**Background**

A maker of catering machines wants an unattended robotic ice cream kiosk for its catalogue. The buyers are cinemas, leisure centres and small shops that can't staff a counter. A robot arm, seen through a window, serves soft ice cream in cups. Watching it work is part of what the customer pays for.

**Goals**

- One flavour, with the cup handed over within 45 s of the order.
- At least 75 servings, of 80 ml of liquid mix each, between refills.
- Ordering and collecting both at 650 to 1,200 mm above the floor.
- One person can refill it, and can take out for washing whatever moves in the mix, without tools.
- The arm must accept other tools later: 3 kg, centred 30 mm in front of an ISO 9409-1-50-4-M6 flange.
- Build cost under €15,000.

**Constraints**

- 120 kiosks a year.
- Within 1,150 mm wide, 1,600 mm deep and 2,250 mm high, with everything that sticks out.
- At most 500 kg, and movable on a level floor by two people.
- Supply 220 V, 50 Hz, single phase, 3.5 kW.
- It uses the buyers' stock cup: rim 75 mm, base 55 mm, height 55 mm, nesting.
- Indoors, 10 to 30 °C. The stored mix stays at 5 °C or below.
- No customer can reach the arm while it moves, or be hurt at the hand-over. Electrical equipment to IEC 60204-1.
- If the power fails, no mix may run out.
- A leak of the whole filling must stay inside the machine.

# The design

**What 75 cups at 45 seconds ask for**

Freezing 80 ml of mix takes about 16 kJ, so a cup every 45 s needs 0.36 kW. The beater puts in up to 0.63 kW more (30 Nm at 200 rpm). I need about 1 kW of cooling. An 1,100 W compressor whose condenser gives off 2.3 kW leaves 1.2 kW.

The hopper is filled up to the top of its air tube, 134 mm above the floor, which takes about 8.4 litres. A level probe stops the sale with 1.6 litres left, before the feed hole runs dry. The other 6.8 litres make 85 servings. Four tubes of 24 cups make 96, so the mix runs out first.

**Stores behind, arm in front**

In a single row, freezer (396 mm) and magazine (230 mm) leave too little for the arm. The fork's tip lies 297 mm from the wrist's upright axis, so it needs some 600 mm to turn in. That makes 1,226 mm, over the width limit. I put the two stores side by side at the back and the arm in front of them, in a body 950 wide and 1,250 deep.

The freezer could stand under the deck, but then a pump would have to lift the mix, and a pump must be washed. At deck level, the hopper feeds the cylinder by gravity. The deck at 750 mm also puts the cup within the customer's reach.

The frame is 40 x 2.5 mm tube under 1.5 mm skins, which holds the mass down. It rolls on four levelling castors of 250 kg each.

**Six joints from two cartridges**

A four-axis arm could carry a level cup, but it couldn't tip the drips off its fork or use later tools freely. A bought six-axis arm would take a large share of the build cost. I build the arm from cartridges in two sizes, which share rotor shaft, rotor bearings, encoders and driver board.

The links are 280 and 260 mm. At full stretch the 3 kg load lies about 0.69 m from the shoulder: 3 x 9.81 x 0.69 = 20 Nm. The arm's own weight adds about 32 Nm, from estimated masses. The shoulder therefore holds some 52 Nm. Through a 100:1 strain wave gear its 0.5 Nm brake would hold 50 Nm, just short of that without the gear's friction. So the large joints have 160:1 gears of the same size, and the brake holds 80 Nm. The 0.7 Nm motor could give 84 Nm at 75 % efficiency, but to spare the gear I rate the joint at 52 Nm, which leaves no margin at full stretch, and 107 Nm at peak. At 3,000 rpm the large joints turn at 112°/s and the wrist at 180°/s. The wrist needs about 6 Nm and is rated at 10.

One crossed roller bearing at each output takes the tilting load, 70 mm across in the large joints and 55 in the wrist. The pedestal is a 100 x 4 mm tube, 585 long. At 107 Nm it bends by 0.13 mrad, about 0.1 mm at the load. The give of the floor below it comes on top, and has still to be worked out.

**Taking a cup without a gripper**

A powered gripper needs a cable or hose past the wrist. A fork needs neither. Its seat is 72 mm across, so the cup hangs by its taper about 8 mm under the rim. Once the cup stands, the fork sinks, and the cup leaves through a 69 mm mouth. A slide separator drops one cup at a time, and the carousel turns a quarter only when a stack has run out.

**A freezer that comes apart by hand**

The cylinder has a 90 mm bore, is 320 long and holds 2 litres. The dispensing door is acetal, held by four knurled nuts. Piston and star nozzle come off with it, and beater and scrapers follow by hand, through a magnetic hatch in the shroud. The air tube lifts out of the hopper.

A 50 mm push rod of 300 N lifts the draw piston against a spring of 90 N shut and 180 N open. The rod isn't self-locking, so without power the spring shuts the valve.

The belt halves the motor's 1,400 rpm and the gearbox divides by 3.5, which gives the beater's 200 rpm. The barrel's refrigerant valve is fed with the beater motor, so the cylinder isn't cooled while the motor is off.

**Keeping hands and arm apart**

A light curtain would be simpler than a gate. But the arm takes 0.3 s to stop, in which a hand at 1.6 m/s travels 480 mm, and the cup stands 66 mm behind the front. So a clear gate shuts the opening, and it opens only when the arm is proved to stand still. It runs at 90 mm/s, and a soft edge on its crown turns it back at 10 N. A coded switch proves it shut.

**Processes for 120 a year**

The cost aim decides against press tools. Skins, doors, shrouds and casing are laser-cut, and bent or rolled where they turn a corner. The six wrist covers and caps are sintered PA12, which needs no mould. Four arm shells are sand cast in A356 on one core each, as their hollow, branched shapes would waste much bar, and only their seats and screw holes are machined. Link tubes, motor housings and output flanges are turned from 6061.

The hopper is the exception. It is deep drawn in stainless steel, because a welded box would put seams in the mix.

**Cables and spills**

One 4 mm harness, with 48 V and a CAN pair, runs through the hollow joints in tubes of 8 mm bore. No cable hangs outside the arm. Fourteen cables pass the deck through one sealed entry.

The drip tray drains to a pan at the bottom, 817 x 186 x 78.5 mm inside, nearly 12 litres. The freezer, filled to the air tube's top, holds about 10.4. What leaks inside its casing could run out through the floor's fan slots, so the freezer's base is a tray with its own drain to the pan. Its seams are welded tight, its screws are bedded in silicone, and a sill at the rear keeps in 19 mm of mix, below the air slots. At that depth the drain's 17 mm bore passes about 5 litres a minute; the hole of a lost level probe, 10.2 mm wide under 134 mm of mix, lets out 4.8. The electrical panel has its own drip roof.

**Order of assembly and service**

The frame is welded and coated first. Gate drive, electrical panel and deck follow, then the freezer, which slides in from behind. Doors, back wall and magazine come next, then the shrouds. The arm goes in through the open front, already bolted to its plate, and the front with its pane closes the cabinet. Cups are loaded from the rear door, through four holes over the tubes. The catch pan comes out at the front after two screws.

**Check against the brief**

- *45 s a serving:* to be tested; I estimate 41 s.
- *75 servings:* met, 85 by the mix and 96 by the cups, with up to 20 long rests between refills, and missed with more. Each rest takes 40 ml of the 0.8 litres to spare; after more of them, fewer than 75 are left, at worst 56. That takes a shorter port, or a larger hopper with a larger catch pan, to mend.
- *Reach heights:* met; the cup stands at 756 mm, and the tablet spans about 735 to 1,000.
- *Refilling by one person:* to be tested; the hopper's rim is 1,430 mm above the floor. It can't be done without tools: the catch pan has to be emptied each time, and two screws hold it. A lock like the doors' must replace them.
- *Washing without tools:* met for beater, piston, nozzle and air tube. Hopper and cylinder are washed in place.
- *3 kg on the standard flange:* the flange is met (four M6 on a 50 mm circle). The load is to be tested: at full stretch it takes all of the rated 52 Nm, and only the peak torque is left to speed it up. The arm's masses have to be worked out first; if they exceed my estimate, the shoulder needs a larger gear. The brake holds 80 Nm without the gear's friction, half as much again as the stretched arm and its load need.
- *Size:* met, 1,008 x 1,416 x 2,007 mm over stop button, tablet, locks and the sign's screws.
- *Mass:* met; my sum of the pieces is about 445 kg.
- *Moving by two people:* to be tested.
- *Supply:* met by estimate, about 3.0 of 3.5 kW: compressor 1.1, beater motor 0.75, arm and control supplies 0.76, their losses and the fan about 0.4.
- *Stock cup:* met in diameter, as its 75 mm rim passes the 80 mm tubes. Its nesting pitch must be asked of the buyer: the separator needs at least 7.5 mm, and 24 cups in a 300 mm tube at most 10.6.
- *Mix at 5 °C in a 30 °C room:* to be tested in hopper and cylinder. Missed in the dispensing door after a long rest: its port, 20 mm wide and some 64 long, keeps 20 ml of mix in uncooled acetal. The controller is to keep it from the customer, which isn't in the model yet: after 15 minutes without a cup it draws 40 ml into the drip tray, while the arm fetches the next cup. The port's 20 ml take about 4 kJ to reach 5 °C, some 20 minutes at the 3 W that I estimate; amount and time have to be tested. The miss itself remains until the door is cooled or its port empties itself.
- *Customer safety and IEC 60204-1:* designed for, to be tested.
- *Power failure:* the spring shuts the valve; to be tested with stiff product.
- *Leak:* met by volume, and to be tested, at the dispensing door, nozzle and rear seal and inside the freezer's casing, with about 1.5 litres to spare if the pan is empty. It has to be emptied at every refill, as the mix drawn off after long rests ends there: with such a rest before each cup, 6.8 litres make 56 cups at 80 + 40 ml, and 56 x 40 ml put 2.2 litres into the pan. Thick mix runs off more slowly than my sum for the casing's drain allows, so the test has to be made with cold mix.
- *Cost:* not costed; the pieces have to be priced before release. Laser-cut sheet, shared cartridges and printed covers serve it.

Two more weak spots stay open. The arm's joints have no hard stops, only limits in software; stops must be added. After a long rest the mix at the cylinder's mouth may warm to between -4 and 0 °C, so the first cup can be soft; whether that will do is for the buyer to say.

design.py (build123d, millimetres) builds the pieces and their assembly, and ends with product, the parts list, where each made piece names the folder of its shop programs. Part 1 of 6:

FILE: design.py
"""Robotic soft-serve kiosk: cabinet, six-axis arm with cup fork, cup magazine, freezer and pick-up gate."""

import math
from collections import defaultdict
from dataclasses import dataclass
from functools import cache
from types import SimpleNamespace as Sizes

from build123d import *


# ---------------------------------------------------------------- fits and fasteners
# Every screw in the arm, the freezer and the guard switches, and every set screw, goes in with medium thread locker; none comes near acrylic. The joints' screws are class 12.9.
SLIP = 0.04  # off the diameter of a spigot or a bonded part
BUSH_PRESS, BEARING_FIT = 0.06, 0.01  # on the diameter of a polymer bush; on the diameter of a bearing's journal, and on the radius of its seat
LEAD = 0.5  # lead-in chamfer
EDGE_BREAK = 0.3  # brushed onto all cut edges of skins, doors, roof, floor and pan front; they are drawn square
PITCH = {3: 0.5, 4: 0.7, 5: 0.8, 6: 1, 8: 1.25}
CLEAR = {3: 3.4, 4: 4.5, 5: 5.5, 6: 6.6, 8: 9}
CAP_HEAD = {3: 5.5, 4: 7, 5: 8.5, 6: 10, 8: 13}
SUNK = 0.1  # countersunk heads lie this far under the face
CLINCH_HOLE, CLINCH_BODY = 5.4, (7.9, 2)  # self-clinching nut M4
RIVET_NUT = Sizes(d=6, head=8, length=11)  # M4, countersunk
WASHER_T = {4: 0.8, 6: 1.6}
GROMMET_HOLE, BUSH_HOLE, GLAND_HOLE, STUD_HOLE = 16, 12, 20.5, 5

# ---------------------------------------------------------------- cabinet
WIDTH, DEPTH, HEIGHT, CORNER = 950, 1250, 1900, 35
SKIN, TUBE, TUBE_WALL = 1.5, 40, 2.5
SKIRT_Z, FRAME_Z, DECK_Z, CEILING_Z = 100, 110, 750, 1800  # skirt and frame
DECK_T, FLOOR_T, FLOOR_LAP = 2, 3, 18
INSIDE = WIDTH / 2 - SKIN - TUBE  # half the clear width between the posts
POST_Y = (55, 620, DEPTH - SKIN - TUBE / 2)
RAIL_Z = Sizes(floor=FRAME_Z + TUBE / 2, deck=DECK_Z - DECK_T - TUBE / 2, sill=DECK_Z - DECK_T + TUBE / 2, head=1755, roof=HEIGHT - SKIN - TUBE / 2)
FLOOR_Z = FRAME_Z + TUBE + FLOOR_T
PEDESTAL, PEDESTAL_WALL, PEDESTAL_TOP = 100, 4, 10
CASTOR_PLATE, CASTOR_HOLES, CASTOR_T = 90, 70, 10
WINDOW_W, WINDOW_H, WINDOW_R, SILL_Z = 750, 1000, 100, 770
GLASS_T, GLASS_LAP = 6, 18
ARCH_R, ARCH_BAND, ARCH_Z, ARCH_T = 143, 35, 908, 5
GATE_Y, GATE_T, GATE_R, GATE_STROKE, GATE_FOOT_Z = 12, 5, 125, 285, 665
GATE_EDGE, GATE_SLEEVE = 6, Sizes(d=7, length=GATE_T + 0.2)
DOOR_DEEP, DOOR_GAP, DOOR_PIVOT, HINGE_PIN, HINGE_BOSS, LOCK_D, LOCK_EDGE = 20, 3, 12, 6, 40, 19, 25
DOOR_PANE = Sizes(front=70, rear=37, end=35, r=60, lap=7.5, t=5)  # the frame round a side pane
GLAZING = Sizes(boss=8, back=2.5, lip=1.8)  # the glass stays 3 off the bosses, and the frame squeezes the channel's lips to 1.5
SIGN_W, SIGN_H, SIGN_D, SIGN_Z, SIGN_RING = 556, 232, 100, 1889, (8, 14)
TABLET = Sizes(w=184, h=278, t=22, r=14, x=411, y=-102, z=871, tilt=26, screen=(140, 222))
SLOT_ROWS_Y, SLOT_ROW, SLOT_PITCH, SLOT = 92, 8, 35, (28, 4)
WALL_Y, WALL_X = 730, -78
RIGHT_SHROUD = Sizes(x0=-70, x1=371, y=395, z=1077)
LEFT_SHROUD = Sizes(x0=-424, x1=-74, y=483, z=1052, notch=(-235, -119, 1107), low=1031)
SHROUD_R, SHROUD_GAP = 44, 2
HATCH = Sizes(w=354, h=237, z=1204, r=25, band=14, t=4)
TRIM = Sizes(w=456, y=428, side=16, front=54)
BUTTONS = [(409, 718), (409, 767)]
SEAT_Y, SEAT_D, SEAT_H = 66, 82, 12
PANEL = Sizes(w=840, h=400, y=900, t=2, roof=92, lip=16, low=20, ear=14)  # electrical panel
CATCH_PAN = Sizes(w=820, d=186, h=80, r=15, lap=(15, 13, 27))
DRAIN = Sizes(d=20, wall=1.5, r=60, drop=60, hole=14)
SWITCH = Sizes(l=40, w=14, h=14, holes=22, gap=2, pad=6, pad_l=44)  # guard switches and their coded magnets

FREEZER = Sizes(x=157, y=612, w=396, d=580, top=1420, base=6)
BARREL_Z, BARREL_BORE, BARREL_D, BARREL_L, BARREL_END = 1150, 90, 98, 320, 8  # 2 litres
FEED_Y, FEED_D, FEED_BORE = 305, 20, 16
FEED_LEAD = Sizes(angle=15, length=2.5, rim=0.3, blend=2)  # lead-in for the air tube's O-ring, ISO 3601-2
HOPPER = Sizes(w=224, l=303, h=146, rim=12, y=802, r=12, corner=35, fall=2, sump=100)  # 9.5 litres to a finger under the rim
BARREL_CUP = Sizes(length=40, r=4)
THERMAL_BREAK = Sizes(t=8, spigot=130)  # faced to size: its thickness sets the squeeze of the door's gasket
DOOR_BLOCK, DOOR_CORNER, DOOR_THICK, STUD_SQUARE, DOOR_STUD_L = 140, 12, 87, 110, 60
PISTON_D, PISTON_Y, PISTON_LIFT, PORT = 25, 62, 50, Sizes(y=-25, d=20, slope=35)
BEATER = Sizes(shaft=20, spider=67, spider_t=6, rod=10, first=102, span=95)
AUGER = Sizes(hub=47, w=20, t=4, pitch=90, first=8.5)
PULLEYS, BELT_Y, BELT_W = (160, 80), 1062, 16
MOTOR = Sizes(x=262, h=80, feet=(125, 100), shoulder=50, shaft=40, jack=20)  # IEC 60072 frame 80: H, A x B, C, E; it stands on jack nuts
CUP = Sizes(rim=75, base=55, h=55)  # four tubes of 24 nested cups hold 96
MAGAZINE = Sizes(x=-236, y=608, z=1140, r=63, tube=84, wall=2, h=300, disc=5, frame=3, roof=325)

# ---------------------------------------------------------------- arm
ARM_X, ARM_Y, PLATE_D, PLATE_T, PLATE_PCD = -173, 240, 220, 6, 192
FOOT_H, FOOT_D, FOOT_PCD, FOOT_FLOOR = 59, 102, 60, 12
SHOULDER_RISE, SHOULDER_REACH, SHOULDER_TOP, SHOULDER_D = 115, 63, 175, 93
UPPER_ARM, FOREARM, WRIST_STEP, FLANGE_REACH = 280, 260, 98, 84
UPPER_LEAN, FORE_RISE = 27, 31.5
JOINT_D, SHELL_WALL, SHELL_BORE, SEAM = 90, 4, 81, 0.3
BAND_W, BAND_SEAT, BAND_PLAY, BAND_GAP, TUBE_BAND_W = 26, 87, 0.6, 0.4, 10
LINK_SHELL = Sizes(length=112, branch=59, tube=68, neck=49)
ELBOW_SHELL = Sizes(length=84, branch=42, tube=56, neck=47)
NECK_END, SPIGOT_L = 95, 17
WRIST_D, WRIST_MID, WRIST_CAP, COVER_BORE = 73, 56.5, 55, 66.4
CRADLE_Z = WRIST_STEP - WRIST_MID
CRADLE_BOLT_Y, CRADLE_BOLT_SEAT, BOLT_EXIT, CHANNEL_X = 26.5, 8, 12, 29
COVER_ROW, COVER_ANGLES, CAP_ANGLES = 7, (90, 125, 180, 235, 270), (95, 150, 210, 265)
TOOL = Sizes(d=63, recess=31.5, recess_deep=6.2, pcd=50, pin=6, pin_deep=7, proud=8)  # ISO 9409-1-50-4-M6
ADAPTER = Sizes(t=12, w=64, low=38, high=40)
DOWEL_SLOT = Sizes(l=7, w=TOOL.pin + SLIP)
FORK = Sizes(t=8, drop=27, handle=60, head=100, seat=72, mouth=69, centre=179, length=201, lead=2.5)

# A joint cartridge lies along z: 0 is the seam, the output looks to +z, the branch of its shell to +x. Insides
LARGE = Sizes(name="large", body=76, pilot=70, ring_z=-4, inner=46, bolt_pcd=64, bolt=40, out_m=5, out_pcd=36, flex_m=5, flex_pcd=24, flex_l=10,
              cup=50, boss=33, stator=60, rotor=36, stack=14, register=60, shield_pcd=68, pin=4, pin_r=18, brake="Brake", ratio=160, rated=52, peak=107)
SMALL = Sizes(name="small", body=66, pilot=55, ring_z=-8, inner=36, bolt_pcd=49, bolt=35, out_m=4, out_pcd=23, flex_m=3, flex_pcd=17, flex_l=10,
              cup=36, boss=24, stator=42, rotor=26, stack=8, register=54, shield_pcd=60, pin=3, pin_r=14, brake="Wrist brake", ratio=100, rated=10, peak=28)
RING_W, RING_PROUD, BOSS_T = 14.5, 2, 4
SLEEVE_Z, WAVE_Z, SPLINE_Z, FRONT_BEARING_Z, STACK_Z = -16, -32, -40, -48, -52
SHIELD_Z, SHIELD_T, REAR_BEARING_Z, BRAKE_T, ENCODER_Z, BOARD_Z = -73, 6, -77, 9.5, -93, -95
BEARING_D, BEARING_OD, BEARING_W = 17, 26, 5  # 6803
HUB_FLAT = 7.8  # from the rotor's axis
ROTOR_SEAT, SHAFT_BORE, SHAFT_END, CABLE_TUBE, CABLE_BORE, TUBE_HEAD, TUBE_COLLAR = 19, 12, -90, 10, 8, 11, 13
WHEEL_SEAT, RING_SEAT, ENCODER_SEAT_L = 15, 9, 2  # each encoder ring is pushed home to a shoulder, which leaves 1 between the two
READ_HEAD = Sizes(h=1.05, gap=0.75)  # the optical sensor on the driver board, and its distance from the code wheel
BRAKE_D, BRAKE_PCD, STANDOFF_R, LEAD_R = 42, 35, 24.5, 22.5
BOARD_D, BOARD_HOLE, BOARD_T, BOARD_NOTCH = 62, 12, 1.6, (24, 7)
FLANGE_T, FLANGE_WEB, FLANGE_SEAT_Z, RADIAL_Z, RADIAL_COUNT, TUBE_SCREWS = 12, 9, 3, 6.5, 8, 6
CLOCK_PIN_L, BASE_SOCKET = 8, Sizes(d=16, head=22, high=14, length=20)

BELOW, ABOVE = (Align.CENTER, Align.CENTER, Align.MAX), (Align.CENTER, Align.CENTER, Align.MIN)


# ================================================================ sketches and hole patterns
def polar(r, angle, z=0):
    return Vector(r * math.cos(math.radians(angle)), r * math.sin(math.radians(angle)), z)


def segments(points, closed=True):
    """Lines (a, b) and arcs (a, mid, b) through corners (u, v), (u, v, chamfer) or (u, v, 0, radius)."""
    at, runs = [Vector(*p[:2]) for p in points], []
    for k, p in enumerate(points):
        if not any(p[2:]):
            runs.append([at[k]])
            continue
        back, on = (at[k - 1] - at[k]).normalized(), (at[(k + 1) % len(at)] - at[k]).normalized()
        half = math.radians(back.get_angle(on)) / 2
        leg = p[2] or p[3] / math.tan(half)
        crown = [] if p[2] else [at[k] + (back + on).normalized() * p[3] * (1 / math.sin(half) - 1)]
        runs.append([at[k] + back * leg, *crown, at[k] + on * leg])
    out = []
    for k, run in enumerate(runs):
        if len(run) > 1:
            out.append(tuple(run))
        following = runs[(k + 1) % len(runs)][0]
        if (closed or k + 1 < len(runs)) and (following - run[-1]).length > 1e-6:
            out.append((run[-1], following))
    return out


def outline(points, plane=Plane.XY):
    """A sketch from its corners."""
    with BuildSketch(plane) as sketch:
        with BuildLine():
            for run in segments(points):
                Line(*run) if len(run) == 2 else ThreePointArc(*run)
        make_face()
    return sketch.sketch


def half_section(points):
    """The sketch (radius, z) of a piece that is turned about z."""
    return outline(points, Plane.XZ)


def folded(path, t, radius, plane):
    """The section of a sheet that lies left of a path, with the inner radius at every corner."""
    at = [Vector(*p) for p in path]
    ways = [(b - a).normalized() for a, b in zip(at, at[1:])]
    left = [Vector(-w.Y, w.X) for w in ways]
    near, far = [tuple(at[0])[:2]], [tuple(at[0] + left[0] * t)[:2]]
    for k in range(1, len(at) - 1):
        turns_left = ways[k - 1].cross(ways[k]).Z > 0
        shift = (left[k - 1] + left[k]) * (t / (1 + left[k - 1].dot(left[k])))
        near.append((at[k].X, at[k].Y, 0, radius + t * turns_left))
        far.append((*tuple(at[k] + shift)[:2], 0, radius + t * (not turns_left)))
    return outline([*near, tuple(at[-1])[:2], tuple(at[-1] + left[-1] * t)[:2], *far[::-1]], plane)


def facing(at, way):
    """A place whose z points out of the work."""
    return Plane(origin=Vector(at), z_dir=Vector(way)).location


def circle_of(pcd, angles, z, way=1):
    return [facing(polar(pcd / 2, a, z), (0, 0, way)) for a in angles]


def radial(d, angles, z):
    return [facing(polar(d / 2, a, z), polar(1, a)) for a in angles]


def evenly(count, first=0):
    return [first + 360 * k / count for k in range(count)]


def about(middle, size):
    return middle - size / 2, middle + size / 2


def square_of(w, h=None):
    return [(u * w / 2, v * (h or w) / 2) for u in (-1, 1) for v in (-1, 1)]


@dataclass
class Holes:
    """Like holes. kind: drilled, reamed or tapped; sink: a countersink's diameter; counter: a counterbore's diameter and depth."""
    places: list
    d: float
    depth: float
    kind: str = "drilled"
    blind: bool = False
    sink: float = 0
    counter: tuple = ()

    @property
    def drilled_depth(self):
        return self.depth + 3 * PITCH[self.d] * (self.kind == "tapped" and self.blind) if self.d in PITCH else self.depth

    def seats(self):
        """Where the screws' heads bear."""
        return [p * Pos(Z=-(self.counter[1] if self.counter else SUNK * bool(self.sink))) for p in self.places]

    def threads(self):
        return [{"male": False, "d": self.d, "pitch": PITCH[self.d], "from": p.position, "to": (p * Pos(Z=-self.depth)).position} for p in self.places]


def tapped(places, m, depth, blind=False):
    return Holes(places, m, depth, "tapped", blind)


def countersunk(places, m, depth):
    return Holes(places, CLEAR[m], depth, sink=round(2.24 * m + 2 * SUNK, 1))


def counterbored(places, m, depth, sunk):
    return Holes(places, CLEAR[m], depth, counter=(CAP_HEAD[m] + 0.5 + 0.5 * (m > 4), sunk))


def drill(*patterns):
    """Cuts hole patterns into the part that is being built."""
    for h in patterns:
        with Locations(*h.places):
            Cylinder(h.d / 2, h.depth, align=BELOW, mode=Mode.SUBTRACT)
            if h.drilled_depth > h.depth:
                Cylinder((h.d - PITCH[h.d]) / 2, h.drilled_depth, align=BELOW, mode=Mode.SUBTRACT)
            if h.sink:
                Cone(h.d / 2 - 0.2, h.sink / 2, (h.sink - h.d) / 2 + 0.2, align=BELOW, mode=Mode.SUBTRACT)
            if h.counter:
                Cylinder(h.counter[0] / 2, h.counter[1], align=BELOW, mode=Mode.SUBTRACT)


def make_turned(profile, *patterns):
    """A turned piece with its holes."""
    with BuildPart() as part:
        revolve(half_section(profile), Axis.Z)
        drill(*patterns)
    return part.part


def ring(bore, d, z0, z1):
    return [(bore / 2, z0), (d / 2, z0), (d / 2, z1), (bore / 2, z1)]


# ================================================================ standard parts
@cache
def make_screw(standard, m, length):
    head = {"ISO4762": [(m / 2, 0), (CAP_HEAD[m] / 2, 0), (CAP_HEAD[m] / 2, m, 0.1 * m), (0, m)],
            "ISO7380": [(m / 2, 0), (0.95 * m, 0), (0.95 * m, 0.1 * m), (0.7 * m, 0.42 * m), (0.4 * m, 0.55 * m), (0, 0.55 * m)],
            "ISO10642": [(m / 2, -0.62 * m), (1.12 * m, 0), (0, 0)]}[standard]
    with BuildPart() as part:
        revolve(half_section([(0, -length), (m / 2, -length, 0.1 * m), *head]), Axis.Z)
        with BuildSketch(Plane.XY.offset(head[-1][1])):
            RegularPolygon(0.4 * m if standard == "ISO4762" else 0.32 * m, 6, major_radius=False)
        extrude(amount=-0.4 * m, mode=Mode.SUBTRACT)
    return part.part


def make_nut(m, across, high):
    with BuildPart() as part:
        with BuildSketch():
            RegularPolygon(across / 2, 6, major_radius=False)
            Circle(m / 2, mode=Mode.SUBTRACT)
        extrude(amount=high)
    return part.part


def make_clinch_nut():
    d, h = CLINCH_BODY
    return make_turned([(2, -0.9), (CLINCH_HOLE / 2, -0.9), (CLINCH_HOLE / 2, 0), (d / 2, 0), (d / 2, h), (2, h)])


def make_rivet_nut():
    """The bulge that forms behind the wall is left off"""
    n = RIVET_NUT
    return make_turned([(2, -n.length), (n.d / 2, -n.length, 0.3), (n.d / 2, (n.d - n.head) / 2), (n.head / 2, 0), (2.2, 0), (2.2, -4), (2, -4)])


def make_lock_nut():
    with BuildPart() as part:
        add(make_nut(8, 13, NUT_M8_T))
        revolve(half_section([(4, 6.8), (6.1, 6.8), (5.2, 9.2), (4, 9.2)]), Axis.Z)
    return part.part


def make_knurled_nut(m, height, head):
    return make_turned([(m / 2, 0), (m, 0), (m, height - head), (2 * m, height - head, 0.5), (2 * m, height, 0.5), (m / 2, height)])


def make_washer(m, bore, d):
    return make_turned(ring(bore, d, 0, WASHER_T[m]))


def make_dowel(d, length):
    return make_turned([(0, 0), (d / 2, 0, 0.1 * d), (d / 2, length, 0.1 * d), (0, length)])


def make_o_ring(bore, cord):
    with BuildPart() as part:
        Torus((bore + cord) / 2, cord / 2)
    return part.part


# ================================================================ joint cartridge
def output_z(s):
    return s.ring_z + RING_PROUD


def flex_z(s):
    return s.ring_z - RING_W


def reducer_bolts(s, z, way=1):
    return circle_of(s.bolt_pcd, evenly(8, 22.5), z, way)


def output_bolts(s, z):
    return circle_of(s.out_pcd, evenly(6, 30), z)


def flex_bolts(s, z):
    return circle_of(s.flex_pcd, evenly(8), z, -1)


def clock_hole(s, way):
    """A dowel clocks the output bearing to the flange that it carries, and so keeps the joint's zero."""
    return Holes([facing((s.pin_r, 0, output_z(s)), (0, 0, way))], s.pin, CLOCK_PIN_L / 2 + 1, "reamed", True)


def shield_bolts(s, z):
    return circle_of(s.shield_pcd, evenly(4, 45), z, -1)


def cradle_bolts(x):
    return [facing((x, y, -WRIST_MID), (-1, 0, 0)) for y in (-CRADLE_BOLT_Y, CRADLE_BOLT_Y)]


RADIAL_ANGLES, BOLT_NOTCHES = evenly(RADIAL_COUNT), [(-1, -CRADLE_BOLT_SEAT, 9), (1, BOLT_EXIT, 7)]
BRAKE_ANGLES, STANDOFF_ANGLES, LEAD_ANGLE = evenly(3), evenly(3, 60), 100
SHIELD_BACK, LEAD_HOLE = SHIELD_Z - SHIELD_T, 7
# The front bearing is bonded in with activator and retaining compound, and takes the wave generator's thrust both ways; the rear one slides, on a wave washer.
BEARING_SEAT, PRELOAD_GAP = BEARING_OD / 2 + BEARING_FIT, 0.8


def motor_housing_profile(s):
    r, front = s.body / 2, FRONT_BEARING_Z + BEARING_W
    collar = (SHELL_BORE - SLIP) / 2
    outside = [(collar, -1, LEAD), (collar, SLEEVE_Z, LEAD), (r, SLEEVE_Z)] if s is LARGE else [(r, s.ring_z + 1, LEAD)]
    register = [(s.stator / 2, SHIELD_Z, LEAD)] if s.register == s.stator else [(s.register / 2, SHIELD_Z, LEAD), (s.register / 2, SHIELD_Z + 7), (s.stator / 2, SHIELD_Z + 7, LEAD)]
    return [(s.pilot / 2, outside[0][1], LEAD), *outside, (r, SHIELD_Z, LEAD), *register, (s.stator / 2, STACK_Z), (s.stator / 2 - 2, STACK_Z),
            (s.stator / 2 - 2, FRONT_BEARING_Z), (BEARING_SEAT, FRONT_BEARING_Z, LEAD), (BEARING_SEAT, front), (11.5, front), (11.5, SPLINE_Z - 1),
            (s.cup / 2 + 2, SPLINE_Z - 1), (s.cup / 2 + 2, SPLINE_Z), (s.pilot / 2, SPLINE_Z)]


def motor_housing_holes(s):
    holes = Sizes(reducer=tapped(reducer_bolts(s, SPLINE_Z), 3, 8, True), shield=tapped(shield_bolts(s, SHIELD_Z), 3, 7.5, True))
    if s is LARGE:
        holes.shell = tapped(radial(SHELL_BORE, RADIAL_ANGLES, -RADIAL_Z), 3, 7)
    else:
        holes.covers = tapped(radial(s.body, COVER_ANGLES, COVER_ROW - WRIST_MID) + radial(s.body, CAP_ANGLES, -COVER_ROW - WRIST_MID), 3, 5.5, True)
        holes.cradle = Holes(cradle_bolts(-CRADLE_BOLT_SEAT), CLEAR[5], CRADLE_BOLT_SEAT + BOLT_EXIT)
    return holes


def cable_channel(s):
    """The wrist's harness passes over a flat."""
    if s is SMALL:
        with Locations((CHANNEL_X, 0, 0)):
            Box(10, s.body, 200, align=(Align.MIN, Align.CENTER, Align.CENTER), mode=Mode.SUBTRACT)


def bolt_notches(w):
    """Open slots in the flanks of a small housing, for the heads and the tips of the cradle's bolts."""
    with BuildSketch() as sketch:
        with GridLocations(0, 2 * CRADLE_BOLT_Y + 8, 1, 2):
            SlotCenterToCenter(8, w, rotation=90)
    return sketch.sketch


def make_motor_housing(s):
    with BuildPart() as part:
        revolve(half_section(motor_housing_profile(s)), Axis.Z)
        cable_channel(s)
        for way, x, w in BOLT_NOTCHES * (s is SMALL):
            extrude(Plane(origin=(x, 0, -WRIST_MID), x_dir=(0, 0, 1), z_dir=(way, 0, 0)) * bolt_notches(w), s.body / 2, mode=Mode.SUBTRACT)
        drill(*vars(motor_housing_holes(s)).values())
    return part.part


def end_shield_profile(s):
    spigot, nose = (s.register - SLIP) / 2, SHIELD_Z + 2
    return [(BEARING_SEAT, nose, LEAD), (spigot, nose, LEAD), (spigot, SHIELD_Z), (s.body / 2, SHIELD_Z), (s.body / 2, SHIELD_BACK, LEAD),
            (11, SHIELD_BACK), (11, REAR_BEARING_Z - PRELOAD_GAP), (BEARING_SEAT, REAR_BEARING_Z - PRELOAD_GAP)]


def end_shield_holes(s):
    return Sizes(housing=Holes(shield_bolts(s, SHIELD_BACK), CLEAR[3], SHIELD_T + (2 if s is LARGE else 0)), brake=tapped(circle_of(BRAKE_PCD, BRAKE_ANGLES, SHIELD_BACK, -1), 3, SHIELD_T + 2),
                 standoffs=tapped(circle_of(2 * STANDOFF_R, STANDOFF_ANGLES, SHIELD_BACK, -1), 3, SHIELD_T + 2), lead=Holes(circle_of(2 * LEAD_R, [LEAD_ANGLE], SHIELD_BACK, -1), LEAD_HOLE, SHIELD_T + 2))


def make_end_shield(s):
    with BuildPart() as part:
        revolve(half_section(end_shield_profile(s)), Axis.Z)
        cable_channel(s)
        drill(*vars(end_shield_holes(s)).values())
    return part.part


JOURNAL, HUB_SEAT, ROTOR_END = BEARING_D + BEARING_FIT, BEARING_D - SLIP, REAR_BEARING_Z + BEARING_W
COLLAR_D, COLLAR_Z = 22, STACK_Z + 2
WHEEL_Z, RING_Z = SHAFT_END + ENCODER_SEAT_L, ENCODER_Z + ENCODER_SEAT_L
JOURNAL_ENDS, FLAT_ENDS = (FRONT_BEARING_Z + BEARING_W + 1, REAR_BEARING_Z - 1), (SPLINE_Z + 1, SHIELD_BACK - 1)


def rotor_shaft_profile(journal=JOURNAL / 2, hub=HUB_SEAT / 2):
    seat, wheel, (front, rear) = (ROTOR_SEAT - SLIP) / 2, (WHEEL_SEAT - SLIP) / 2, JOURNAL_ENDS
    return [(SHAFT_BORE / 2, WAVE_Z, 0.3), (hub, WAVE_Z, LEAD), (hub, front), (journal, front), (journal, FRONT_BEARING_Z), (seat, FRONT_BEARING_Z), (seat, COLLAR_Z), (COLLAR_D / 2, COLLAR_Z),
            (COLLAR_D / 2, STACK_Z), (seat, STACK_Z), (seat, ROTOR_END, 0.3), (journal, ROTOR_END), (journal, rear), (hub, rear), (hub, WHEEL_Z, 0.3),
            (wheel, WHEEL_Z), (wheel, SHAFT_END, 0.3), (SHAFT_BORE / 2, SHAFT_END, 0.3)]


def make_rotor_shaft():
    """A flat at each end drives the wave generator and the brake's hub."""
    with BuildPart() as part:
        revolve(half_section(rotor_shaft_profile()), Axis.Z)
        for z, align in zip(FLAT_ENDS, (Align.MIN, Align.MAX)):
            with Locations((HUB_FLAT, 0, z)):
                Box(2, BEARING_D, 15, align=(Align.MIN, Align.CENTER, align), mode=Mode.SUBTRACT)
    return part.part


def make_bearing_ring(d, race, track):
    """One ring of a 6803; the row of balls that keeps the two together is drawn as a rib on the outer one"""
    low, high = (BEARING_W - track[1]) / 2, (BEARING_W + track[1]) / 2
    return make_turned([(d / 2, 0), (race / 2, 0), (race / 2, low), (track[0] / 2, low), (track[0] / 2, high), (race / 2, high), (race / 2, BEARING_W), (d / 2, BEARING_W)])


def make_hub(d, z0, z1):
    with BuildPart() as part:
        with BuildSketch(Plane.XY.offset(z0)):
            Circle(d / 2)
            Circle(BEARING_D / 2, mode=Mode.SUBTRACT)
            with Locations((HUB_FLAT + SLIP / 2, 0)):
                Rectangle(1, 8, align=(Align.MIN, Align.CENTER))
        extrude(amount=z1 - z0)
    return part.part


def cable_tube_profile(s):
    """Its head is bonded into the output bearing, down to the collar that centres the flange; the output's encoder ring sits on a step of its tail."""
    face, collar, head, r, seat = output_z(s), *[(d - SLIP) / 2 for d in (TUBE_COLLAR, TUBE_HEAD, CABLE_TUBE, RING_SEAT)]
    return [(CABLE_BORE / 2, face + 3, LEAD), (collar, face + 3, 0.3), (collar, face), (head, face), (head, face - 8), (r, face - 9), (r, RING_Z), (seat, RING_Z), (seat, ENCODER_Z, 0.1), (CABLE_BORE / 2, ENCODER_Z, 0.2)]


def make_cable_tube(s):
    return make_turned(cable_tube_profile(s))


def make_cable_bush():
    """It lines the flange's bore and grips in the cable tube."""
    r, z = CABLE_BORE / 2 + 0.15, FLANGE_SEAT_Z
    return make_turned([(3, z - 11), (r, z - 11, 0.3), (r, z), (7.8, z), (7.8, z + 1), (3, z + 1, 0.5)])


def make_stator(s):
    bore, r, back = s.rotor / 2 + 0.5, (s.stator - SLIP) / 2, STACK_Z - s.stack
    return make_turned([(bore, STACK_Z + 3, 1), (r - 3, STACK_Z + 3, 1), (r - 3, STACK_Z), (r, STACK_Z), (r, back), (r - 1.5, back), (r - 1.5, back - 3, 1), (bore, back - 3, 1)])


def make_rotor(s):
    return make_turned(ring(ROTOR_SEAT, s.rotor, STACK_Z - s.stack, STACK_Z))


def make_wave_generator(s):
    return make_hub(s.cup - 1.4, FLAT_ENDS[0], WAVE_Z)


def flexspline_holes(s):
    return Holes(flex_bolts(s, flex_z(s) - BOSS_T), CLEAR[s.flex_m], BOSS_T)


def make_flexspline(s):
    z, r = flex_z(s), s.cup / 2
    return make_turned([(TUBE_HEAD / 2, z), (s.boss / 2, z), (s.boss / 2, z - 1), (r, z - 1), (r, SPLINE_Z + 0.5), (r - 0.6, SPLINE_Z + 0.5), (r - 0.6, z - 1.6),
                        (s.boss / 2, z - 1.6), (s.boss / 2, z - BOSS_T), (TUBE_HEAD / 2, z - BOSS_T)], flexspline_holes(s))


def make_circular_spline(s):
    z, r, bore = flex_z(s), (s.pilot - SLIP) / 2, s.cup / 2
    return make_turned([(bore + 2, z), (r, z, 0.3), (r, SPLINE_Z, LEAD), (bore + 0.1, SPLINE_Z), (bore + 0.1, WAVE_Z), (bore + 2, WAVE_Z)], Holes(reducer_bolts(s, z), CLEAR[3], z - SPLINE_Z))


def outer_ring_holes(s):
    return Holes(reducer_bolts(s, s.ring_z), CLEAR[3], RING_W, counter=(5.6, 3))


def make_output_outer_ring(s):
    bore, r = s.inner / 2 + 0.1, (s.pilot - SLIP) / 2
    return make_turned([(bore, s.ring_z - 3), (bore + 2.9, s.ring_z - 3), (bore + 2.9, s.ring_z), (r, s.ring_z), (r, flex_z(s), 0.3), (bore, flex_z(s))], outer_ring_holes(s))


def inner_ring_holes(s):
    return tapped(output_bolts(s, output_z(s)), s.out_m, 8), tapped(flex_bolts(s, flex_z(s)), s.flex_m, 7)


def make_output_inner_ring(s):
    return make_turned(ring(TUBE_HEAD, s.inner, flex_z(s), output_z(s)), *inner_ring_holes(s), clock_hole(s, 1))


def make_output_seal(s):
    bore, z = s.inner / 2, s.ring_z
    return make_turned([(bore + 3.1, z), (bore + 3.1, z - 3), (bore + 2, z - 3), (bore + 2, z - 1), (bore + 0.6, z - 2.6), (bore, z - 2.4), (bore + 1, z)])


BRAKE_HOLES = counterbored(circle_of(BRAKE_PCD, BRAKE_ANGLES, SHIELD_BACK - BRAKE_T, -1), 3, BRAKE_T, 3)


def make_brake():
    return make_turned(ring(24.4, BRAKE_D, SHIELD_BACK - BRAKE_T, SHIELD_BACK), BRAKE_HOLES)


def make_brake_hub():
    return make_hub(24, SHIELD_BACK - BRAKE_T + 1, FLAT_ENDS[1])


def make_motor_encoder_ring():
    """An optical code wheel: it has no magnet, so the output's sensor sees its own ring alone."""
    track = BOARD_Z + READ_HEAD.h + READ_HEAD.gap
    return make_turned([(WHEEL_SEAT / 2, WHEEL_Z), (11.5, WHEEL_Z), (11.5, SHAFT_END + 0.5), (14, SHAFT_END + 0.5), (14, track), (11, track), (11, SHAFT_END), (WHEEL_SEAT / 2, SHAFT_END)])


def make_output_encoder_ring():
    return make_turned(ring(RING_SEAT, 19, ENCODER_Z, RING_Z))


STANDOFF_L = SHIELD_BACK - BOARD_Z


def make_standoff():
    with BuildPart() as part:
        with BuildSketch():
            RegularPolygon(2.5, 6, major_radius=False)
        extrude(amount=STANDOFF_L)
        Cylinder(1.5, 6, align=BELOW)
        drill(tapped([Pos(Z=STANDOFF_L)], 3, 7))
    return part.part


def make_driver_board():
    with BuildPart() as part:
        with BuildSketch():
            Circle(BOARD_D / 2)
            Circle(BOARD_HOLE / 2, mode=Mode.SUBTRACT)
            with Locations(*[polar(STANDOFF_R, a) for a in STANDOFF_ANGLES]):
                Circle(1.6, mode=Mode.SUBTRACT)
            with Locations((BOARD_NOTCH[0], 0)):
                Rectangle(BOARD_D, 2 * BOARD_NOTCH[1], align=(Align.MIN, Align.CENTER), mode=Mode.SUBTRACT)
        extrude(amount=BOARD_T)
    return part.part


FLANGE_R = (SHELL_BORE - SLIP) / 2
PILOT_BORE = TUBE_COLLAR + 0.1
OUTPUT_FLANGE = [(PILOT_BORE / 2, output_z(LARGE), 0.3), (LARGE.inner / 2, output_z(LARGE)), (LARGE.inner / 2, 0, 0, 0.8), (FLANGE_R, 0, LEAD), (FLANGE_R, FLANGE_T, LEAD),
                 (35, FLANGE_T), (32, FLANGE_WEB), (8, FLANGE_WEB, LEAD), (8, FLANGE_SEAT_Z), (PILOT_BORE / 2, FLANGE_SEAT_Z, LEAD)]
OUTPUT_FLANGE_HOLES = Sizes(bearing=counterbored(output_bolts(LARGE, FLANGE_WEB), 5, FLANGE_WEB - output_z(LARGE), FLANGE_WEB - FLANGE_SEAT_Z),
                            shell=tapped(radial(SHELL_BORE, RADIAL_ANGLES, RADIAL_Z), 3, 7, True), pin=clock_hole(LARGE, -1))


def make_output_flange():
    return make_turned(OUTPUT_FLANGE, *vars(OUTPUT_FLANGE_HOLES).values())


# ================================================================ foot, shells and link tubes
MOUTH_STOP, MOUTH_RIB, SPIGOT_WALL = 77.5, 4, 4.5
MOUTH_CORE = MOUTH_STOP / 2 - 1.5


def mouth_screws(seat):
    """Radial screws under a band, in a mouth that opens to +z at the seam."""
    return countersunk(radial(seat, RADIAL_ANGLES, -RADIAL_Z), 3, (seat - SHELL_BORE) / 2 + 1)


def moved(holes, place):
    return Holes([place * p for p in holes.places], holes.d, holes.depth, holes.kind, holes.blind, holes.sink, holes.counter)


RUNNING_SEAT = BAND_SEAT - BAND_PLAY
FOOT = [(BASE_SOCKET.d / 2 + 0.1, 0, LEAD), (FOOT_D / 2, 0, LEAD), (FOOT_D / 2, 8, 0, 3), (JOINT_D / 2, 20, 0, 20), (JOINT_D / 2, FOOT_H - BAND_W / 2 - SEAM), (RUNNING_SEAT / 2, FOOT_H - BAND_W / 2 - SEAM),
        (RUNNING_SEAT / 2, FOOT_H - SEAM), (SHELL_BORE / 2, FOOT_H - SEAM, LEAD), (SHELL_BORE / 2, FOOT_H - FLANGE_T), (MOUTH_STOP / 2, FOOT_H - FLANGE_T), (MOUTH_STOP / 2, FOOT_FLOOR), (BASE_SOCKET.d / 2 + 0.1, FOOT_FLOOR, LEAD)]
FOOT_PIN = polar(44, 0)
FOOT_HOLES = Sizes(plate=tapped(circle_of(FOOT_PCD, evenly(4, 45), 0, -1), 6, FOOT_FLOOR), pin=Holes([facing(FOOT_PIN, (0, 0, -1))], 5, 7, "reamed", True), flange=moved(mouth_screws(RUNNING_SEAT), Pos(Z=FOOT_H)))


def make_foot():
    return make_turned(FOOT, *vars(FOOT_HOLES).values())


def mouth_cut(seat, bore_deep):
    """What is machined off a mouth: the face, the band's seat, the bore and its shoulder."""
    end = -BAND_W / 2 - SEAM * (seat < BAND_SEAT)
    return [(0, 5), (55, 5), (55, end), (seat / 2, end), (seat / 2, -SEAM), (SHELL_BORE / 2 + LEAD, -SEAM), (SHELL_BORE / 2, -SEAM - LEAD), (SHELL_BORE / 2, -bore_deep),
            (MOUTH_STOP / 2, -bore_deep), (MOUTH_STOP / 2, -bore_deep - MOUTH_RIB - 3), (0, -bore_deep - MOUTH_RIB - 3)]


def mouth_core(bore_deep, room):
    """The cored mouth, with stock for the bore, widening to the room behind it."""
    return [(0, 5), (MOUTH_CORE, 5), (MOUTH_CORE, -bore_deep - MOUTH_RIB + 2), (room, -bore_deep - MOUTH_RIB - 3)]


def dome(r, length, wall=0):
    """The closed end of a shell: a round edge and a low crown."""
    return [(r - wall, -length + 6 + wall, 0, 17 - wall), (12, -length + wall, 0, 110), (0, -length + wall)]


def branch_place(z):
    """A frame whose z runs out along the branch."""
    return Plane(origin=(0, 0, -z), x_dir=(0, 0, 1), z_dir=(1, 0, 0)).location


def spigot_d(tube):
    return tube - 7


def shell_sizes(shell):
    """A link shell takes a cartridge and carries the band; the elbow takes an output flange and turns under the band."""
    return (BAND_SEAT, -SLEEVE_Z) if shell is LINK_SHELL else (RUNNING_SEAT, FLANGE_T)


@cache
def dome_shell_outside(length, branch, tube, neck):
    r = tube / 2
    with BuildPart() as part:
        revolve(half_section([(0, 0), (JOINT_D / 2, 0), *dome(JOINT_D / 2, length)]), Axis.Z)
        with BuildSketch(Plane.XY.offset(-branch)):
            with BuildLine():
                Polyline((20, r + 5), (20, 0), (neck + SPIGOT_L, 0), (neck + SPIGOT_L, r), (neck + 3, r))
                TangentArc((neck + 3, r), (20, r + 5), tangent=(-1, 0))
            make_face()
        revolve(axis=Axis((0, 0, -branch), (1, 0, 0)))
    return part.part


def dome_shell_room(shell):
    r, bore = shell.tube / 2 - SHELL_WALL - 1, spigot_d(shell.tube) / 2 - SPIGOT_WALL
    with BuildPart() as part:
        revolve(half_section([*mouth_core(shell_sizes(shell)[1], JOINT_D / 2 - SHELL_WALL), *dome(JOINT_D / 2, shell.length, SHELL_WALL)]), Axis.Z)
        add(branch_place(shell.branch) * make_turned([(0, 15), (r, 15), (r, shell.neck - 9), (bore, shell.neck - 3), (bore, shell.neck + SPIGOT_L + 5), (0, shell.neck + SPIGOT_L + 5)]))
    return part.part


def spigot_screws(tube, z):
    return tapped(radial(spigot_d(tube), evenly(TUBE_SCREWS, 30), z), 3, 7)


def dome_shell_holes(shell):
    return Sizes(mouth=mouth_screws(shell_sizes(shell)[0]), tube=moved(spigot_screws(shell.tube, shell.neck + TUBE_BAND_W / 2), branch_place(shell.branch)))


def make_dome_shell(shell):
    r, end = (spigot_d(shell.tube) - SLIP) / 2, shell.neck + SPIGOT_L
    with BuildPart() as part:
        add(dome_shell_outside(**vars(shell)))
        add(dome_shell_room(shell), mode=Mode.SUBTRACT)
        revolve(half_section(mouth_cut(*shell_sizes(shell))), Axis.Z, mode=Mode.SUBTRACT)
        add(branch_place(shell.branch) * make_turned([(r, shell.neck), (50, shell.neck), (50, end + 1), (r - LEAD - 1, end + 1), (r, end - LEAD)]), mode=Mode.SUBTRACT)
        drill(*vars(dome_shell_holes(shell)).values())
    return part.part


SHOULDER_MOUTH = branch_place(SHOULDER_RISE) * Pos(Z=SHOULDER_REACH)
SHOULDER_ROOM, TOP_BORE, TOP_BORE_DEEP = SHOULDER_D / 2 - SHELL_WALL, 82, 6
TOP_CORE, TOP_CUT = TOP_BORE / 2 - 2, 11
SHOULDER_HOLES = Sizes(mouth=mouth_screws(BAND_SEAT), branch=moved(mouth_screws(RUNNING_SEAT), SHOULDER_MOUTH))


@cache
def shoulder_outside():
    with BuildPart() as part:
        revolve(half_section([(0, 0), (JOINT_D / 2, 0), (JOINT_D / 2, -BAND_W / 2 - 1), (SHOULDER_D / 2, -BAND_W / 2 - 9), (SHOULDER_D / 2, -SHOULDER_TOP), (0, -SHOULDER_TOP)]), Axis.Z)
        with Locations(branch_place(SHOULDER_RISE)):
            Cylinder(JOINT_D / 2, SHOULDER_REACH, align=ABOVE)
        fillet([e for e in part.edges() if e.geom_type not in (GeomType.LINE, GeomType.CIRCLE)], 4)
    return part.part


def shoulder_room():
    with BuildPart() as part:
        revolve(half_section([*mouth_core(-SLEEVE_Z, SHOULDER_ROOM - 0.5), (SHOULDER_ROOM, -40), (SHOULDER_ROOM, -SHOULDER_TOP + TOP_CUT), (TOP_CORE, -SHOULDER_TOP + TOP_BORE_DEEP),
                              (TOP_CORE, -SHOULDER_TOP - 5), (0, -SHOULDER_TOP - 5)]), Axis.Z)
        add(SHOULDER_MOUTH * make_turned([*mouth_core(FLANGE_T, JOINT_D / 2 - 5), (JOINT_D / 2 - 5, -SHOULDER_REACH + 5), (0, -SHOULDER_REACH + 5)]))
    return part.part


def make_shoulder():
    with BuildPart() as part:
        add(shoulder_outside())
        add(shoulder_room(), mode=Mode.SUBTRACT)
        revolve(half_section(mouth_cut(BAND_SEAT, -SLEEVE_Z)), Axis.Z, mode=Mode.SUBTRACT)
        add(SHOULDER_MOUTH * make_turned(mouth_cut(RUNNING_SEAT, FLANGE_T)), mode=Mode.SUBTRACT)
        revolve(half_section([(0, -SHOULDER_TOP), (TOP_BORE / 2 + LEAD, -SHOULDER_TOP), (TOP_BORE / 2, -SHOULDER_TOP + LEAD), (TOP_BORE / 2, -SHOULDER_TOP + TOP_CUT), (0, -SHOULDER_TOP + TOP_CUT)]), Axis.Z, mode=Mode.SUBTRACT)
        drill(*vars(SHOULDER_HOLES).values())
    return part.part


TOP_CAP_H, LIGHT_D, TOP_DISC_D, TOP_DISC_T = 10, 86, 64, 3
TOP_SPIGOT, TOP_ROOT, TOP_GROOVE = TOP_BORE - 0.1, 78.6, (-4.6, -2)  # an O-ring 78 x 2 holds the cap, which pulls off over the base joint's board
TOP_CAP = [(37, -TOP_BORE_DEEP), (TOP_SPIGOT / 2, -TOP_BORE_DEEP, LEAD), (TOP_SPIGOT / 2, TOP_GROOVE[0]), (TOP_ROOT / 2, TOP_GROOVE[0]), (TOP_ROOT / 2, TOP_GROOVE[1]), (TOP_SPIGOT / 2, TOP_GROOVE[1]),
           (TOP_SPIGOT / 2, 0), (SHOULDER_D / 2, 0, 1), (SHOULDER_D / 2, TOP_CAP_H, 0, 2.5), (LIGHT_D / 2, TOP_CAP_H), (LIGHT_D / 2, 6), (37, 6)]
LIGHT_RING = [(TOP_DISC_D / 2 - 3, 6), (LIGHT_D / 2 - 0.05, 6), (LIGHT_D / 2 - 0.05, TOP_CAP_H), (TOP_DISC_D / 2, 14), (TOP_DISC_D / 2, 11), (TOP_DISC_D / 2 - 3, 11)]
TOP_DISC = [(0, 11), (TOP_DISC_D / 2 - 0.1, 11), (TOP_DISC_D / 2 - 0.1, 11 + TOP_DISC_T), (0, 11 + TOP_DISC_T)]


def make_top_cap():
    return make_turned(TOP_CAP)


def make_light_ring():
    return make_turned(LIGHT_RING)


def make_top_disc():
    return make_turned(TOP_DISC)


UPPER_TUBE = Sizes(d=LINK_SHELL.tube, length=UPPER_ARM - 2 * LINK_SHELL.neck)
FORE_TUBE = Sizes(d=ELBOW_SHELL.tube, length=FOREARM - ELBOW_SHELL.neck - NECK_END)


def link_tube_profile(tube):
    r, bore, end = tube.d / 2, spigot_d(tube.d) / 2, tube.length
    return [(bore, 0, LEAD), (r - 1, 0), (r - 1, TUBE_BAND_W), (r, TUBE_BAND_W), (r, end - TUBE_BAND_W), (r - 1, end - TUBE_BAND_W), (r - 1, end), (bore, end, LEAD),
            (bore, end - SPIGOT_L - 1), (bore - 0.5, end - SPIGOT_L - 1.5), (bore - 0.5, SPIGOT_L + 1.5), (bore, SPIGOT_L + 1)]


def link_tube_holes(tube):
    return [countersunk(radial(tube.d - 2, evenly(TUBE_SCREWS, 30), z), 3, 4) for z in (TUBE_BAND_W / 2, tube.length - TUBE_BAND_W / 2)]


def make_link_tube(tube):
    return make_turned(link_tube_profile(tube), *link_tube_holes(tube))


def band_sizes(tube=None):
    """Bore, outside and width of a silicone band; it is stretched 2% over its seat."""
    return (tube.d - 3.4, tube.d + 0.3, TUBE_BAND_W) if tube else (BAND_SEAT - 1.8, JOINT_D + 0.3, BAND_W)


def make_band(tube):
    bore, d, w = band_sizes(tube)
    return make_turned(ring(bore, d, -w / 2, w / 2))


def make_joint_band():
    """It grips the link that holds the motor. Past the seam its bore steps out to a skirt, which stands clear of the link that turns. The step is"""
    (bore, d, w), skirt = band_sizes(), RUNNING_SEAT + 2 * BAND_GAP
    return make_turned([(bore / 2, -w / 2, LEAD), (d / 2, -w / 2), (d / 2, w / 2), (skirt / 2, w / 2), (skirt / 2, -SEAM), (bore / 2, -SEAM - 1)])


# ================================================================ wrist and fork
CRADLE_TOP, CRADLE_SPOT = CRADLE_Z - SEAM - 0.2, 18
NECK_Z = CRADLE_Z - NECK_END
WRIST_HUB = [(PILOT_BORE / 2, output_z(SMALL), 0.3), (SMALL.inner / 2, output_z(SMALL))]
CRADLE = [*WRIST_HUB, (SMALL.inner / 2, SEAM), (WRIST_D / 2, SEAM), (WRIST_D / 2, CRADLE_TOP), (16, CRADLE_TOP), (16, FLANGE_SEAT_Z), (PILOT_BORE / 2, FLANGE_SEAT_Z, LEAD)]
NECK_SPIGOT = (spigot_d(FORE_TUBE.d) - SLIP) / 2
WRIST_NECK = [(19, NECK_Z - SPIGOT_L, LEAD), (NECK_SPIGOT, NECK_Z - SPIGOT_L, LEAD), (NECK_SPIGOT, NECK_Z), (FORE_TUBE.d / 2, NECK_Z), (35, NECK_Z + 33), (WRIST_D / 2, -8),
              (WRIST_D / 2, CRADLE_TOP), (19, CRADLE_TOP)]
CRADLE_THREADS = Holes([Pos(0, y, CRADLE_TOP) for y in (-CRADLE_BOLT_Y, CRADLE_BOLT_Y)], 5, CRADLE_TOP - 7.5, "tapped", True, counter=(6, CRADLE_TOP - CRADLE_SPOT))
CRADLE_HOLES = Holes(output_bolts(SMALL, FLANGE_SEAT_Z), CLEAR[4], FLANGE_SEAT_Z - output_z(SMALL))
NECK_HOLES = spigot_screws(FORE_TUBE.d, NECK_Z - TUBE_BAND_W / 2)


def make_cradle(profile=CRADLE, holes=(CRADLE_HOLES, clock_hole(SMALL, -1))):
    """The branch of a wrist link: mitred like a pipe tee, with a bed for the next motor housing."""
    with BuildPart() as part:
        revolve(half_section(profile), Axis.Z)
        extrude(outline([(0, CRADLE_TOP), (40, CRADLE_TOP - 40), (40, 50), (-40, 50), (-40, CRADLE_TOP - 40)], Plane.XZ), 40, both=True, mode=Mode.SUBTRACT)
        with Locations((0, 0, CRADLE_Z)):
            Cylinder(SMALL.body / 2, 80, rotation=(0, 90, 0), mode=Mode.SUBTRACT)
        drill(CRADLE_THREADS, *holes)
    return part.part


def make_wrist_neck():
    return make_cradle(WRIST_NECK, [NECK_HOLES])


TOOL_FACE = FLANGE_REACH - WRIST_MID

COVER_SCREWS = Holes(radial(WRIST_D, COVER_ANGLES, COVER_ROW - WRIST_MID), CLEAR[3], 5)
CAP_SCREWS = Holes(radial(WRIST_D, CAP_ANGLES, -COVER_ROW - WRIST_MID), CLEAR[3], 5)
TEACH_BUTTON, TOOL_SOCKET = radial(WRIST_D, (50, 135), 3.5)


def mitre(way):
    """What a wrist cover loses to the branch, on its side of the seam."""
    return outline([(0, -WRIST_MID), (40, -WRIST_MID + 40 * way), (40, -WRIST_MID)], Plane.XZ)


def make_wrist_cover(end=-SEAM):
    with BuildPart() as part:
        revolve(half_section([(COVER_BORE / 2, -WRIST_MID + 0.2), (WRIST_D / 2, -WRIST_MID + 0.2, 0.4), (WRIST_D / 2, end, 0.4), (TOOL.d / 2 + 0.5, end), (TOOL.d / 2 + 0.5, end - 2), (COVER_BORE / 2, end - 3.5)]), Axis.Z)
        extrude(mitre(1), 40, both=True, mode=Mode.SUBTRACT)
        drill(COVER_SCREWS)
    return part.part


def make_tool_cover():
    with BuildPart() as part:
        add(make_wrist_cover(TOOL_FACE - TOOL.proud))
        drill(Holes([TEACH_BUTTON], 10.2, 6, counter=(14, 0.8)), Holes([TOOL_SOCKET], 8.2, 6, counter=(12, 0.8)))
    return part.part


def make_wrist_cap():
    seam, end = -WRIST_MID - 0.2, -WRIST_MID - WRIST_CAP
    with BuildPart() as part:
        revolve(half_section([(COVER_BORE / 2, seam), (WRIST_D / 2, seam, 0.4), (WRIST_D / 2, seam - 14), (WRIST_D / 2 - 1.2, end, 0, 3), (0, end), (0, end + 2.5),
                              (COVER_BORE / 2 - 0.4, end + 2.5, 0, 1), (COVER_BORE / 2, SHIELD_BACK - 12)]), Axis.Z)
        extrude(mitre(-1), 40, both=True, mode=Mode.SUBTRACT)
        drill(CAP_SCREWS)
    return part.part


TOOL_BACK = 13
TOOL_FLANGE = [*WRIST_HUB, (SMALL.inner / 2, TOOL_BACK), (TOOL.d / 2, TOOL_BACK, LEAD), (TOOL.d / 2, TOOL_FACE, LEAD), (TOOL.recess / 2, TOOL_FACE, LEAD),
               (TOOL.recess / 2, TOOL_FACE - TOOL.recess_deep), (PILOT_BORE / 2, TOOL_FACE - TOOL.recess_deep)]
TOOL_RECESS_Z = TOOL_FACE - TOOL.recess_deep
TOOL_HOLES = Sizes(bearing=counterbored(output_bolts(SMALL, TOOL_RECESS_Z), 4, TOOL_RECESS_Z - output_z(SMALL), TOOL_RECESS_Z - FLANGE_SEAT_Z),
                   tool=tapped(circle_of(TOOL.pcd, evenly(4, 45), TOOL_FACE), 6, TOOL_FACE - TOOL_BACK), pin=Holes(circle_of(TOOL.pcd, [0], TOOL_FACE), TOOL.pin, TOOL.pin_deep, "reamed", True))


def make_tool_flange():
    return make_turned(TOOL_FLANGE, *vars(TOOL_HOLES).values(), clock_hole(SMALL, -1))


# The adapter's origin is the middle of the tool flange; +x is up, +z away from the wrist.
FORK_X, FORK_SCREW_Y, ADAPTER_PILOT = -FORK.drop - FORK.t / 2, 8, 3
ADAPTER_OUTLINE = [(-ADAPTER.low, -ADAPTER.w / 2, 0, 3), (ADAPTER.high, -ADAPTER.w / 2, 0, 30), (ADAPTER.high, ADAPTER.w / 2, 0, 30), (-ADAPTER.low, ADAPTER.w / 2, 0, 3)]
ADAPTER_HOLES = Sizes(flange=counterbored(circle_of(TOOL.pcd, evenly(4, 45), ADAPTER.t), 6, ADAPTER.t, 6.5),
                      fork=counterbored([facing((FORK_X, y, 0), (0, 0, -1)) for y in (-FORK_SCREW_Y, FORK_SCREW_Y)], 4, ADAPTER.t, 4.5))


def dowel_slot():
    """It points at the pilot: the pilot alone centres the adapter, and the flange's dowel only clocks it."""
    with BuildSketch() as sketch:
        with Locations((TOOL.pcd / 2, 0)):
            SlotOverall(DOWEL_SLOT.l, DOWEL_SLOT.w)
    return sketch.sketch


def make_fork_adapter():
    with BuildPart() as part:
        extrude(outline(ADAPTER_OUTLINE), ADAPTER.t)
        Cylinder((TOOL.recess - SLIP) / 2, ADAPTER_PILOT, align=BELOW)
        chamfer(part.edges().sort_by(Axis.Z)[0], LEAD)
        extrude(dowel_slot(), ADAPTER.t, mode=Mode.SUBTRACT)
        drill(*vars(ADAPTER_HOLES).values())
    return part.part


FORK_HOLES = tapped([facing((0, y, FORK.t / 2), (-1, 0, 0)) for y in (-FORK_SCREW_Y, FORK_SCREW_Y)], 4, 10, True)


def fork_blank():
    side = [(0, FORK.handle / 2), (FORK.centre - 85, FORK.handle / 2, 0, 60), (FORK.centre - 35, FORK.head / 2, 0, 60), (FORK.length, FORK.head / 2, 0, 3)]
    with BuildPart() as part:
        with BuildSketch():
            add(outline([(p[0], -p[1], *p[2:]) for p in side] + side[::-1]))
            with Locations((FORK.centre, 0)):
                Circle(FORK.seat / 2, mode=Mode.SUBTRACT)
                Rectangle(FORK.seat, FORK.mouth, align=(Align.MIN, Align.CENTER), mode=Mode.SUBTRACT)
        extrude(amount=FORK.t)
        drill(FORK_HOLES)
    return part.part


def make_fork():
    """A cone leads the cup in, and it hangs by its taper; once it stands, the fork sinks and leaves it through the mouth."""
    with BuildPart() as part:
        add(fork_blank())
        with Locations((FORK.centre, 0, FORK.t)):
            Cone(FORK.seat / 2 - 1, FORK.seat / 2 + FORK.lead, FORK.lead + 1, align=BELOW, mode=Mode.SUBTRACT)
    return part.part


# ================================================================ plates and tubes
def make_plate(shape, t, *patterns):
    """A flat piece from its sketch."""
    with BuildPart() as part:
        extrude(shape, t, dir=(0, 0, 1))
        drill(*patterns)
    return part.part


def oblong(w, h, r=0, holes=(), at=(0, 0)):
    """A sketch of a rectangle; holes are (x, y, diameter)."""
    with BuildSketch() as sketch:
        with Locations(at):
            RectangleRounded(w, h, r) if r else Rectangle(w, h)
        for x, y, d in holes:
            with Locations((x, y)):
                Circle(d / 2, mode=Mode.SUBTRACT)
    return sketch.sketch


def disc(d, holes=()):
    with BuildSketch() as sketch:
        Circle(d / 2)
        for x, y, bore in holes:
            with Locations((x, y)):
                Circle(bore / 2, mode=Mode.SUBTRACT)
    return sketch.sketch


def holes_at(points, d):
    return [(x, y, d) for x, y in points]


def on_top(points, z):
    return [Pos(x, y, z) for x, y in points]


def pierce(points, d, way, depth=SKIN + 2):
    """Holes through a wall of the part that is being built; way points out of the wall."""
    drill(Holes([facing(p, way) for p in points], d, depth))


def make_tube(length, *patterns, side=TUBE, wall=TUBE_WALL):
    with BuildPart() as part:
        with BuildSketch():
            RectangleRounded(side, side, wall + 1)
            RectangleRounded(side - 2 * wall, side - 2 * wall, 1, mode=Mode.SUBTRACT)
        extrude(amount=length)
        drill(*patterns)
    return part.part


def make_block(w, d, h, *patterns, r=2):
    """The case of a bought unit, standing on z = 0."""
    return make_plate(oblong(w, d, r), h, *patterns)


# ================================================================ frame
POST_L, CROSS_L = HEIGHT - SKIN - FRAME_Z, 2 * INSIDE
FRONT_BAY, REAR_BAY = POST_Y[1] - POST_Y[0] - TUBE, POST_Y[2] - POST_Y[1] - TUBE
SKIN_SCREW_Z = (300, 730, 1300, 1800)
FRONT_POST_HOLES = Holes([facing((TUBE / 2, 0, z - FRAME_Z), (1, 0, 0)) for z in SKIN_SCREW_Z], RIVET_NUT.d, TUBE_WALL, sink=RIVET_NUT.head)
PIVOT_OFFSET, PIVOT_END = TUBE / 2 + SKIN - DOOR_PIVOT, 20
PIVOT_HOLE = Holes([facing((PIVOT_OFFSET, TUBE / 2, PIVOT_END), (0, 1, 0))], HINGE_PIN + 0.3, TUBE)
FREEZER_BOLTS = [(x, y) for x in (-170, 170) for y in (14, 524)]
FREEZER_RAIL_Y, TRAY_RAIL_Y, FREEZER_BOLT_OFFSET = (POST_Y[1], FREEZER.y + 518), 520, 6
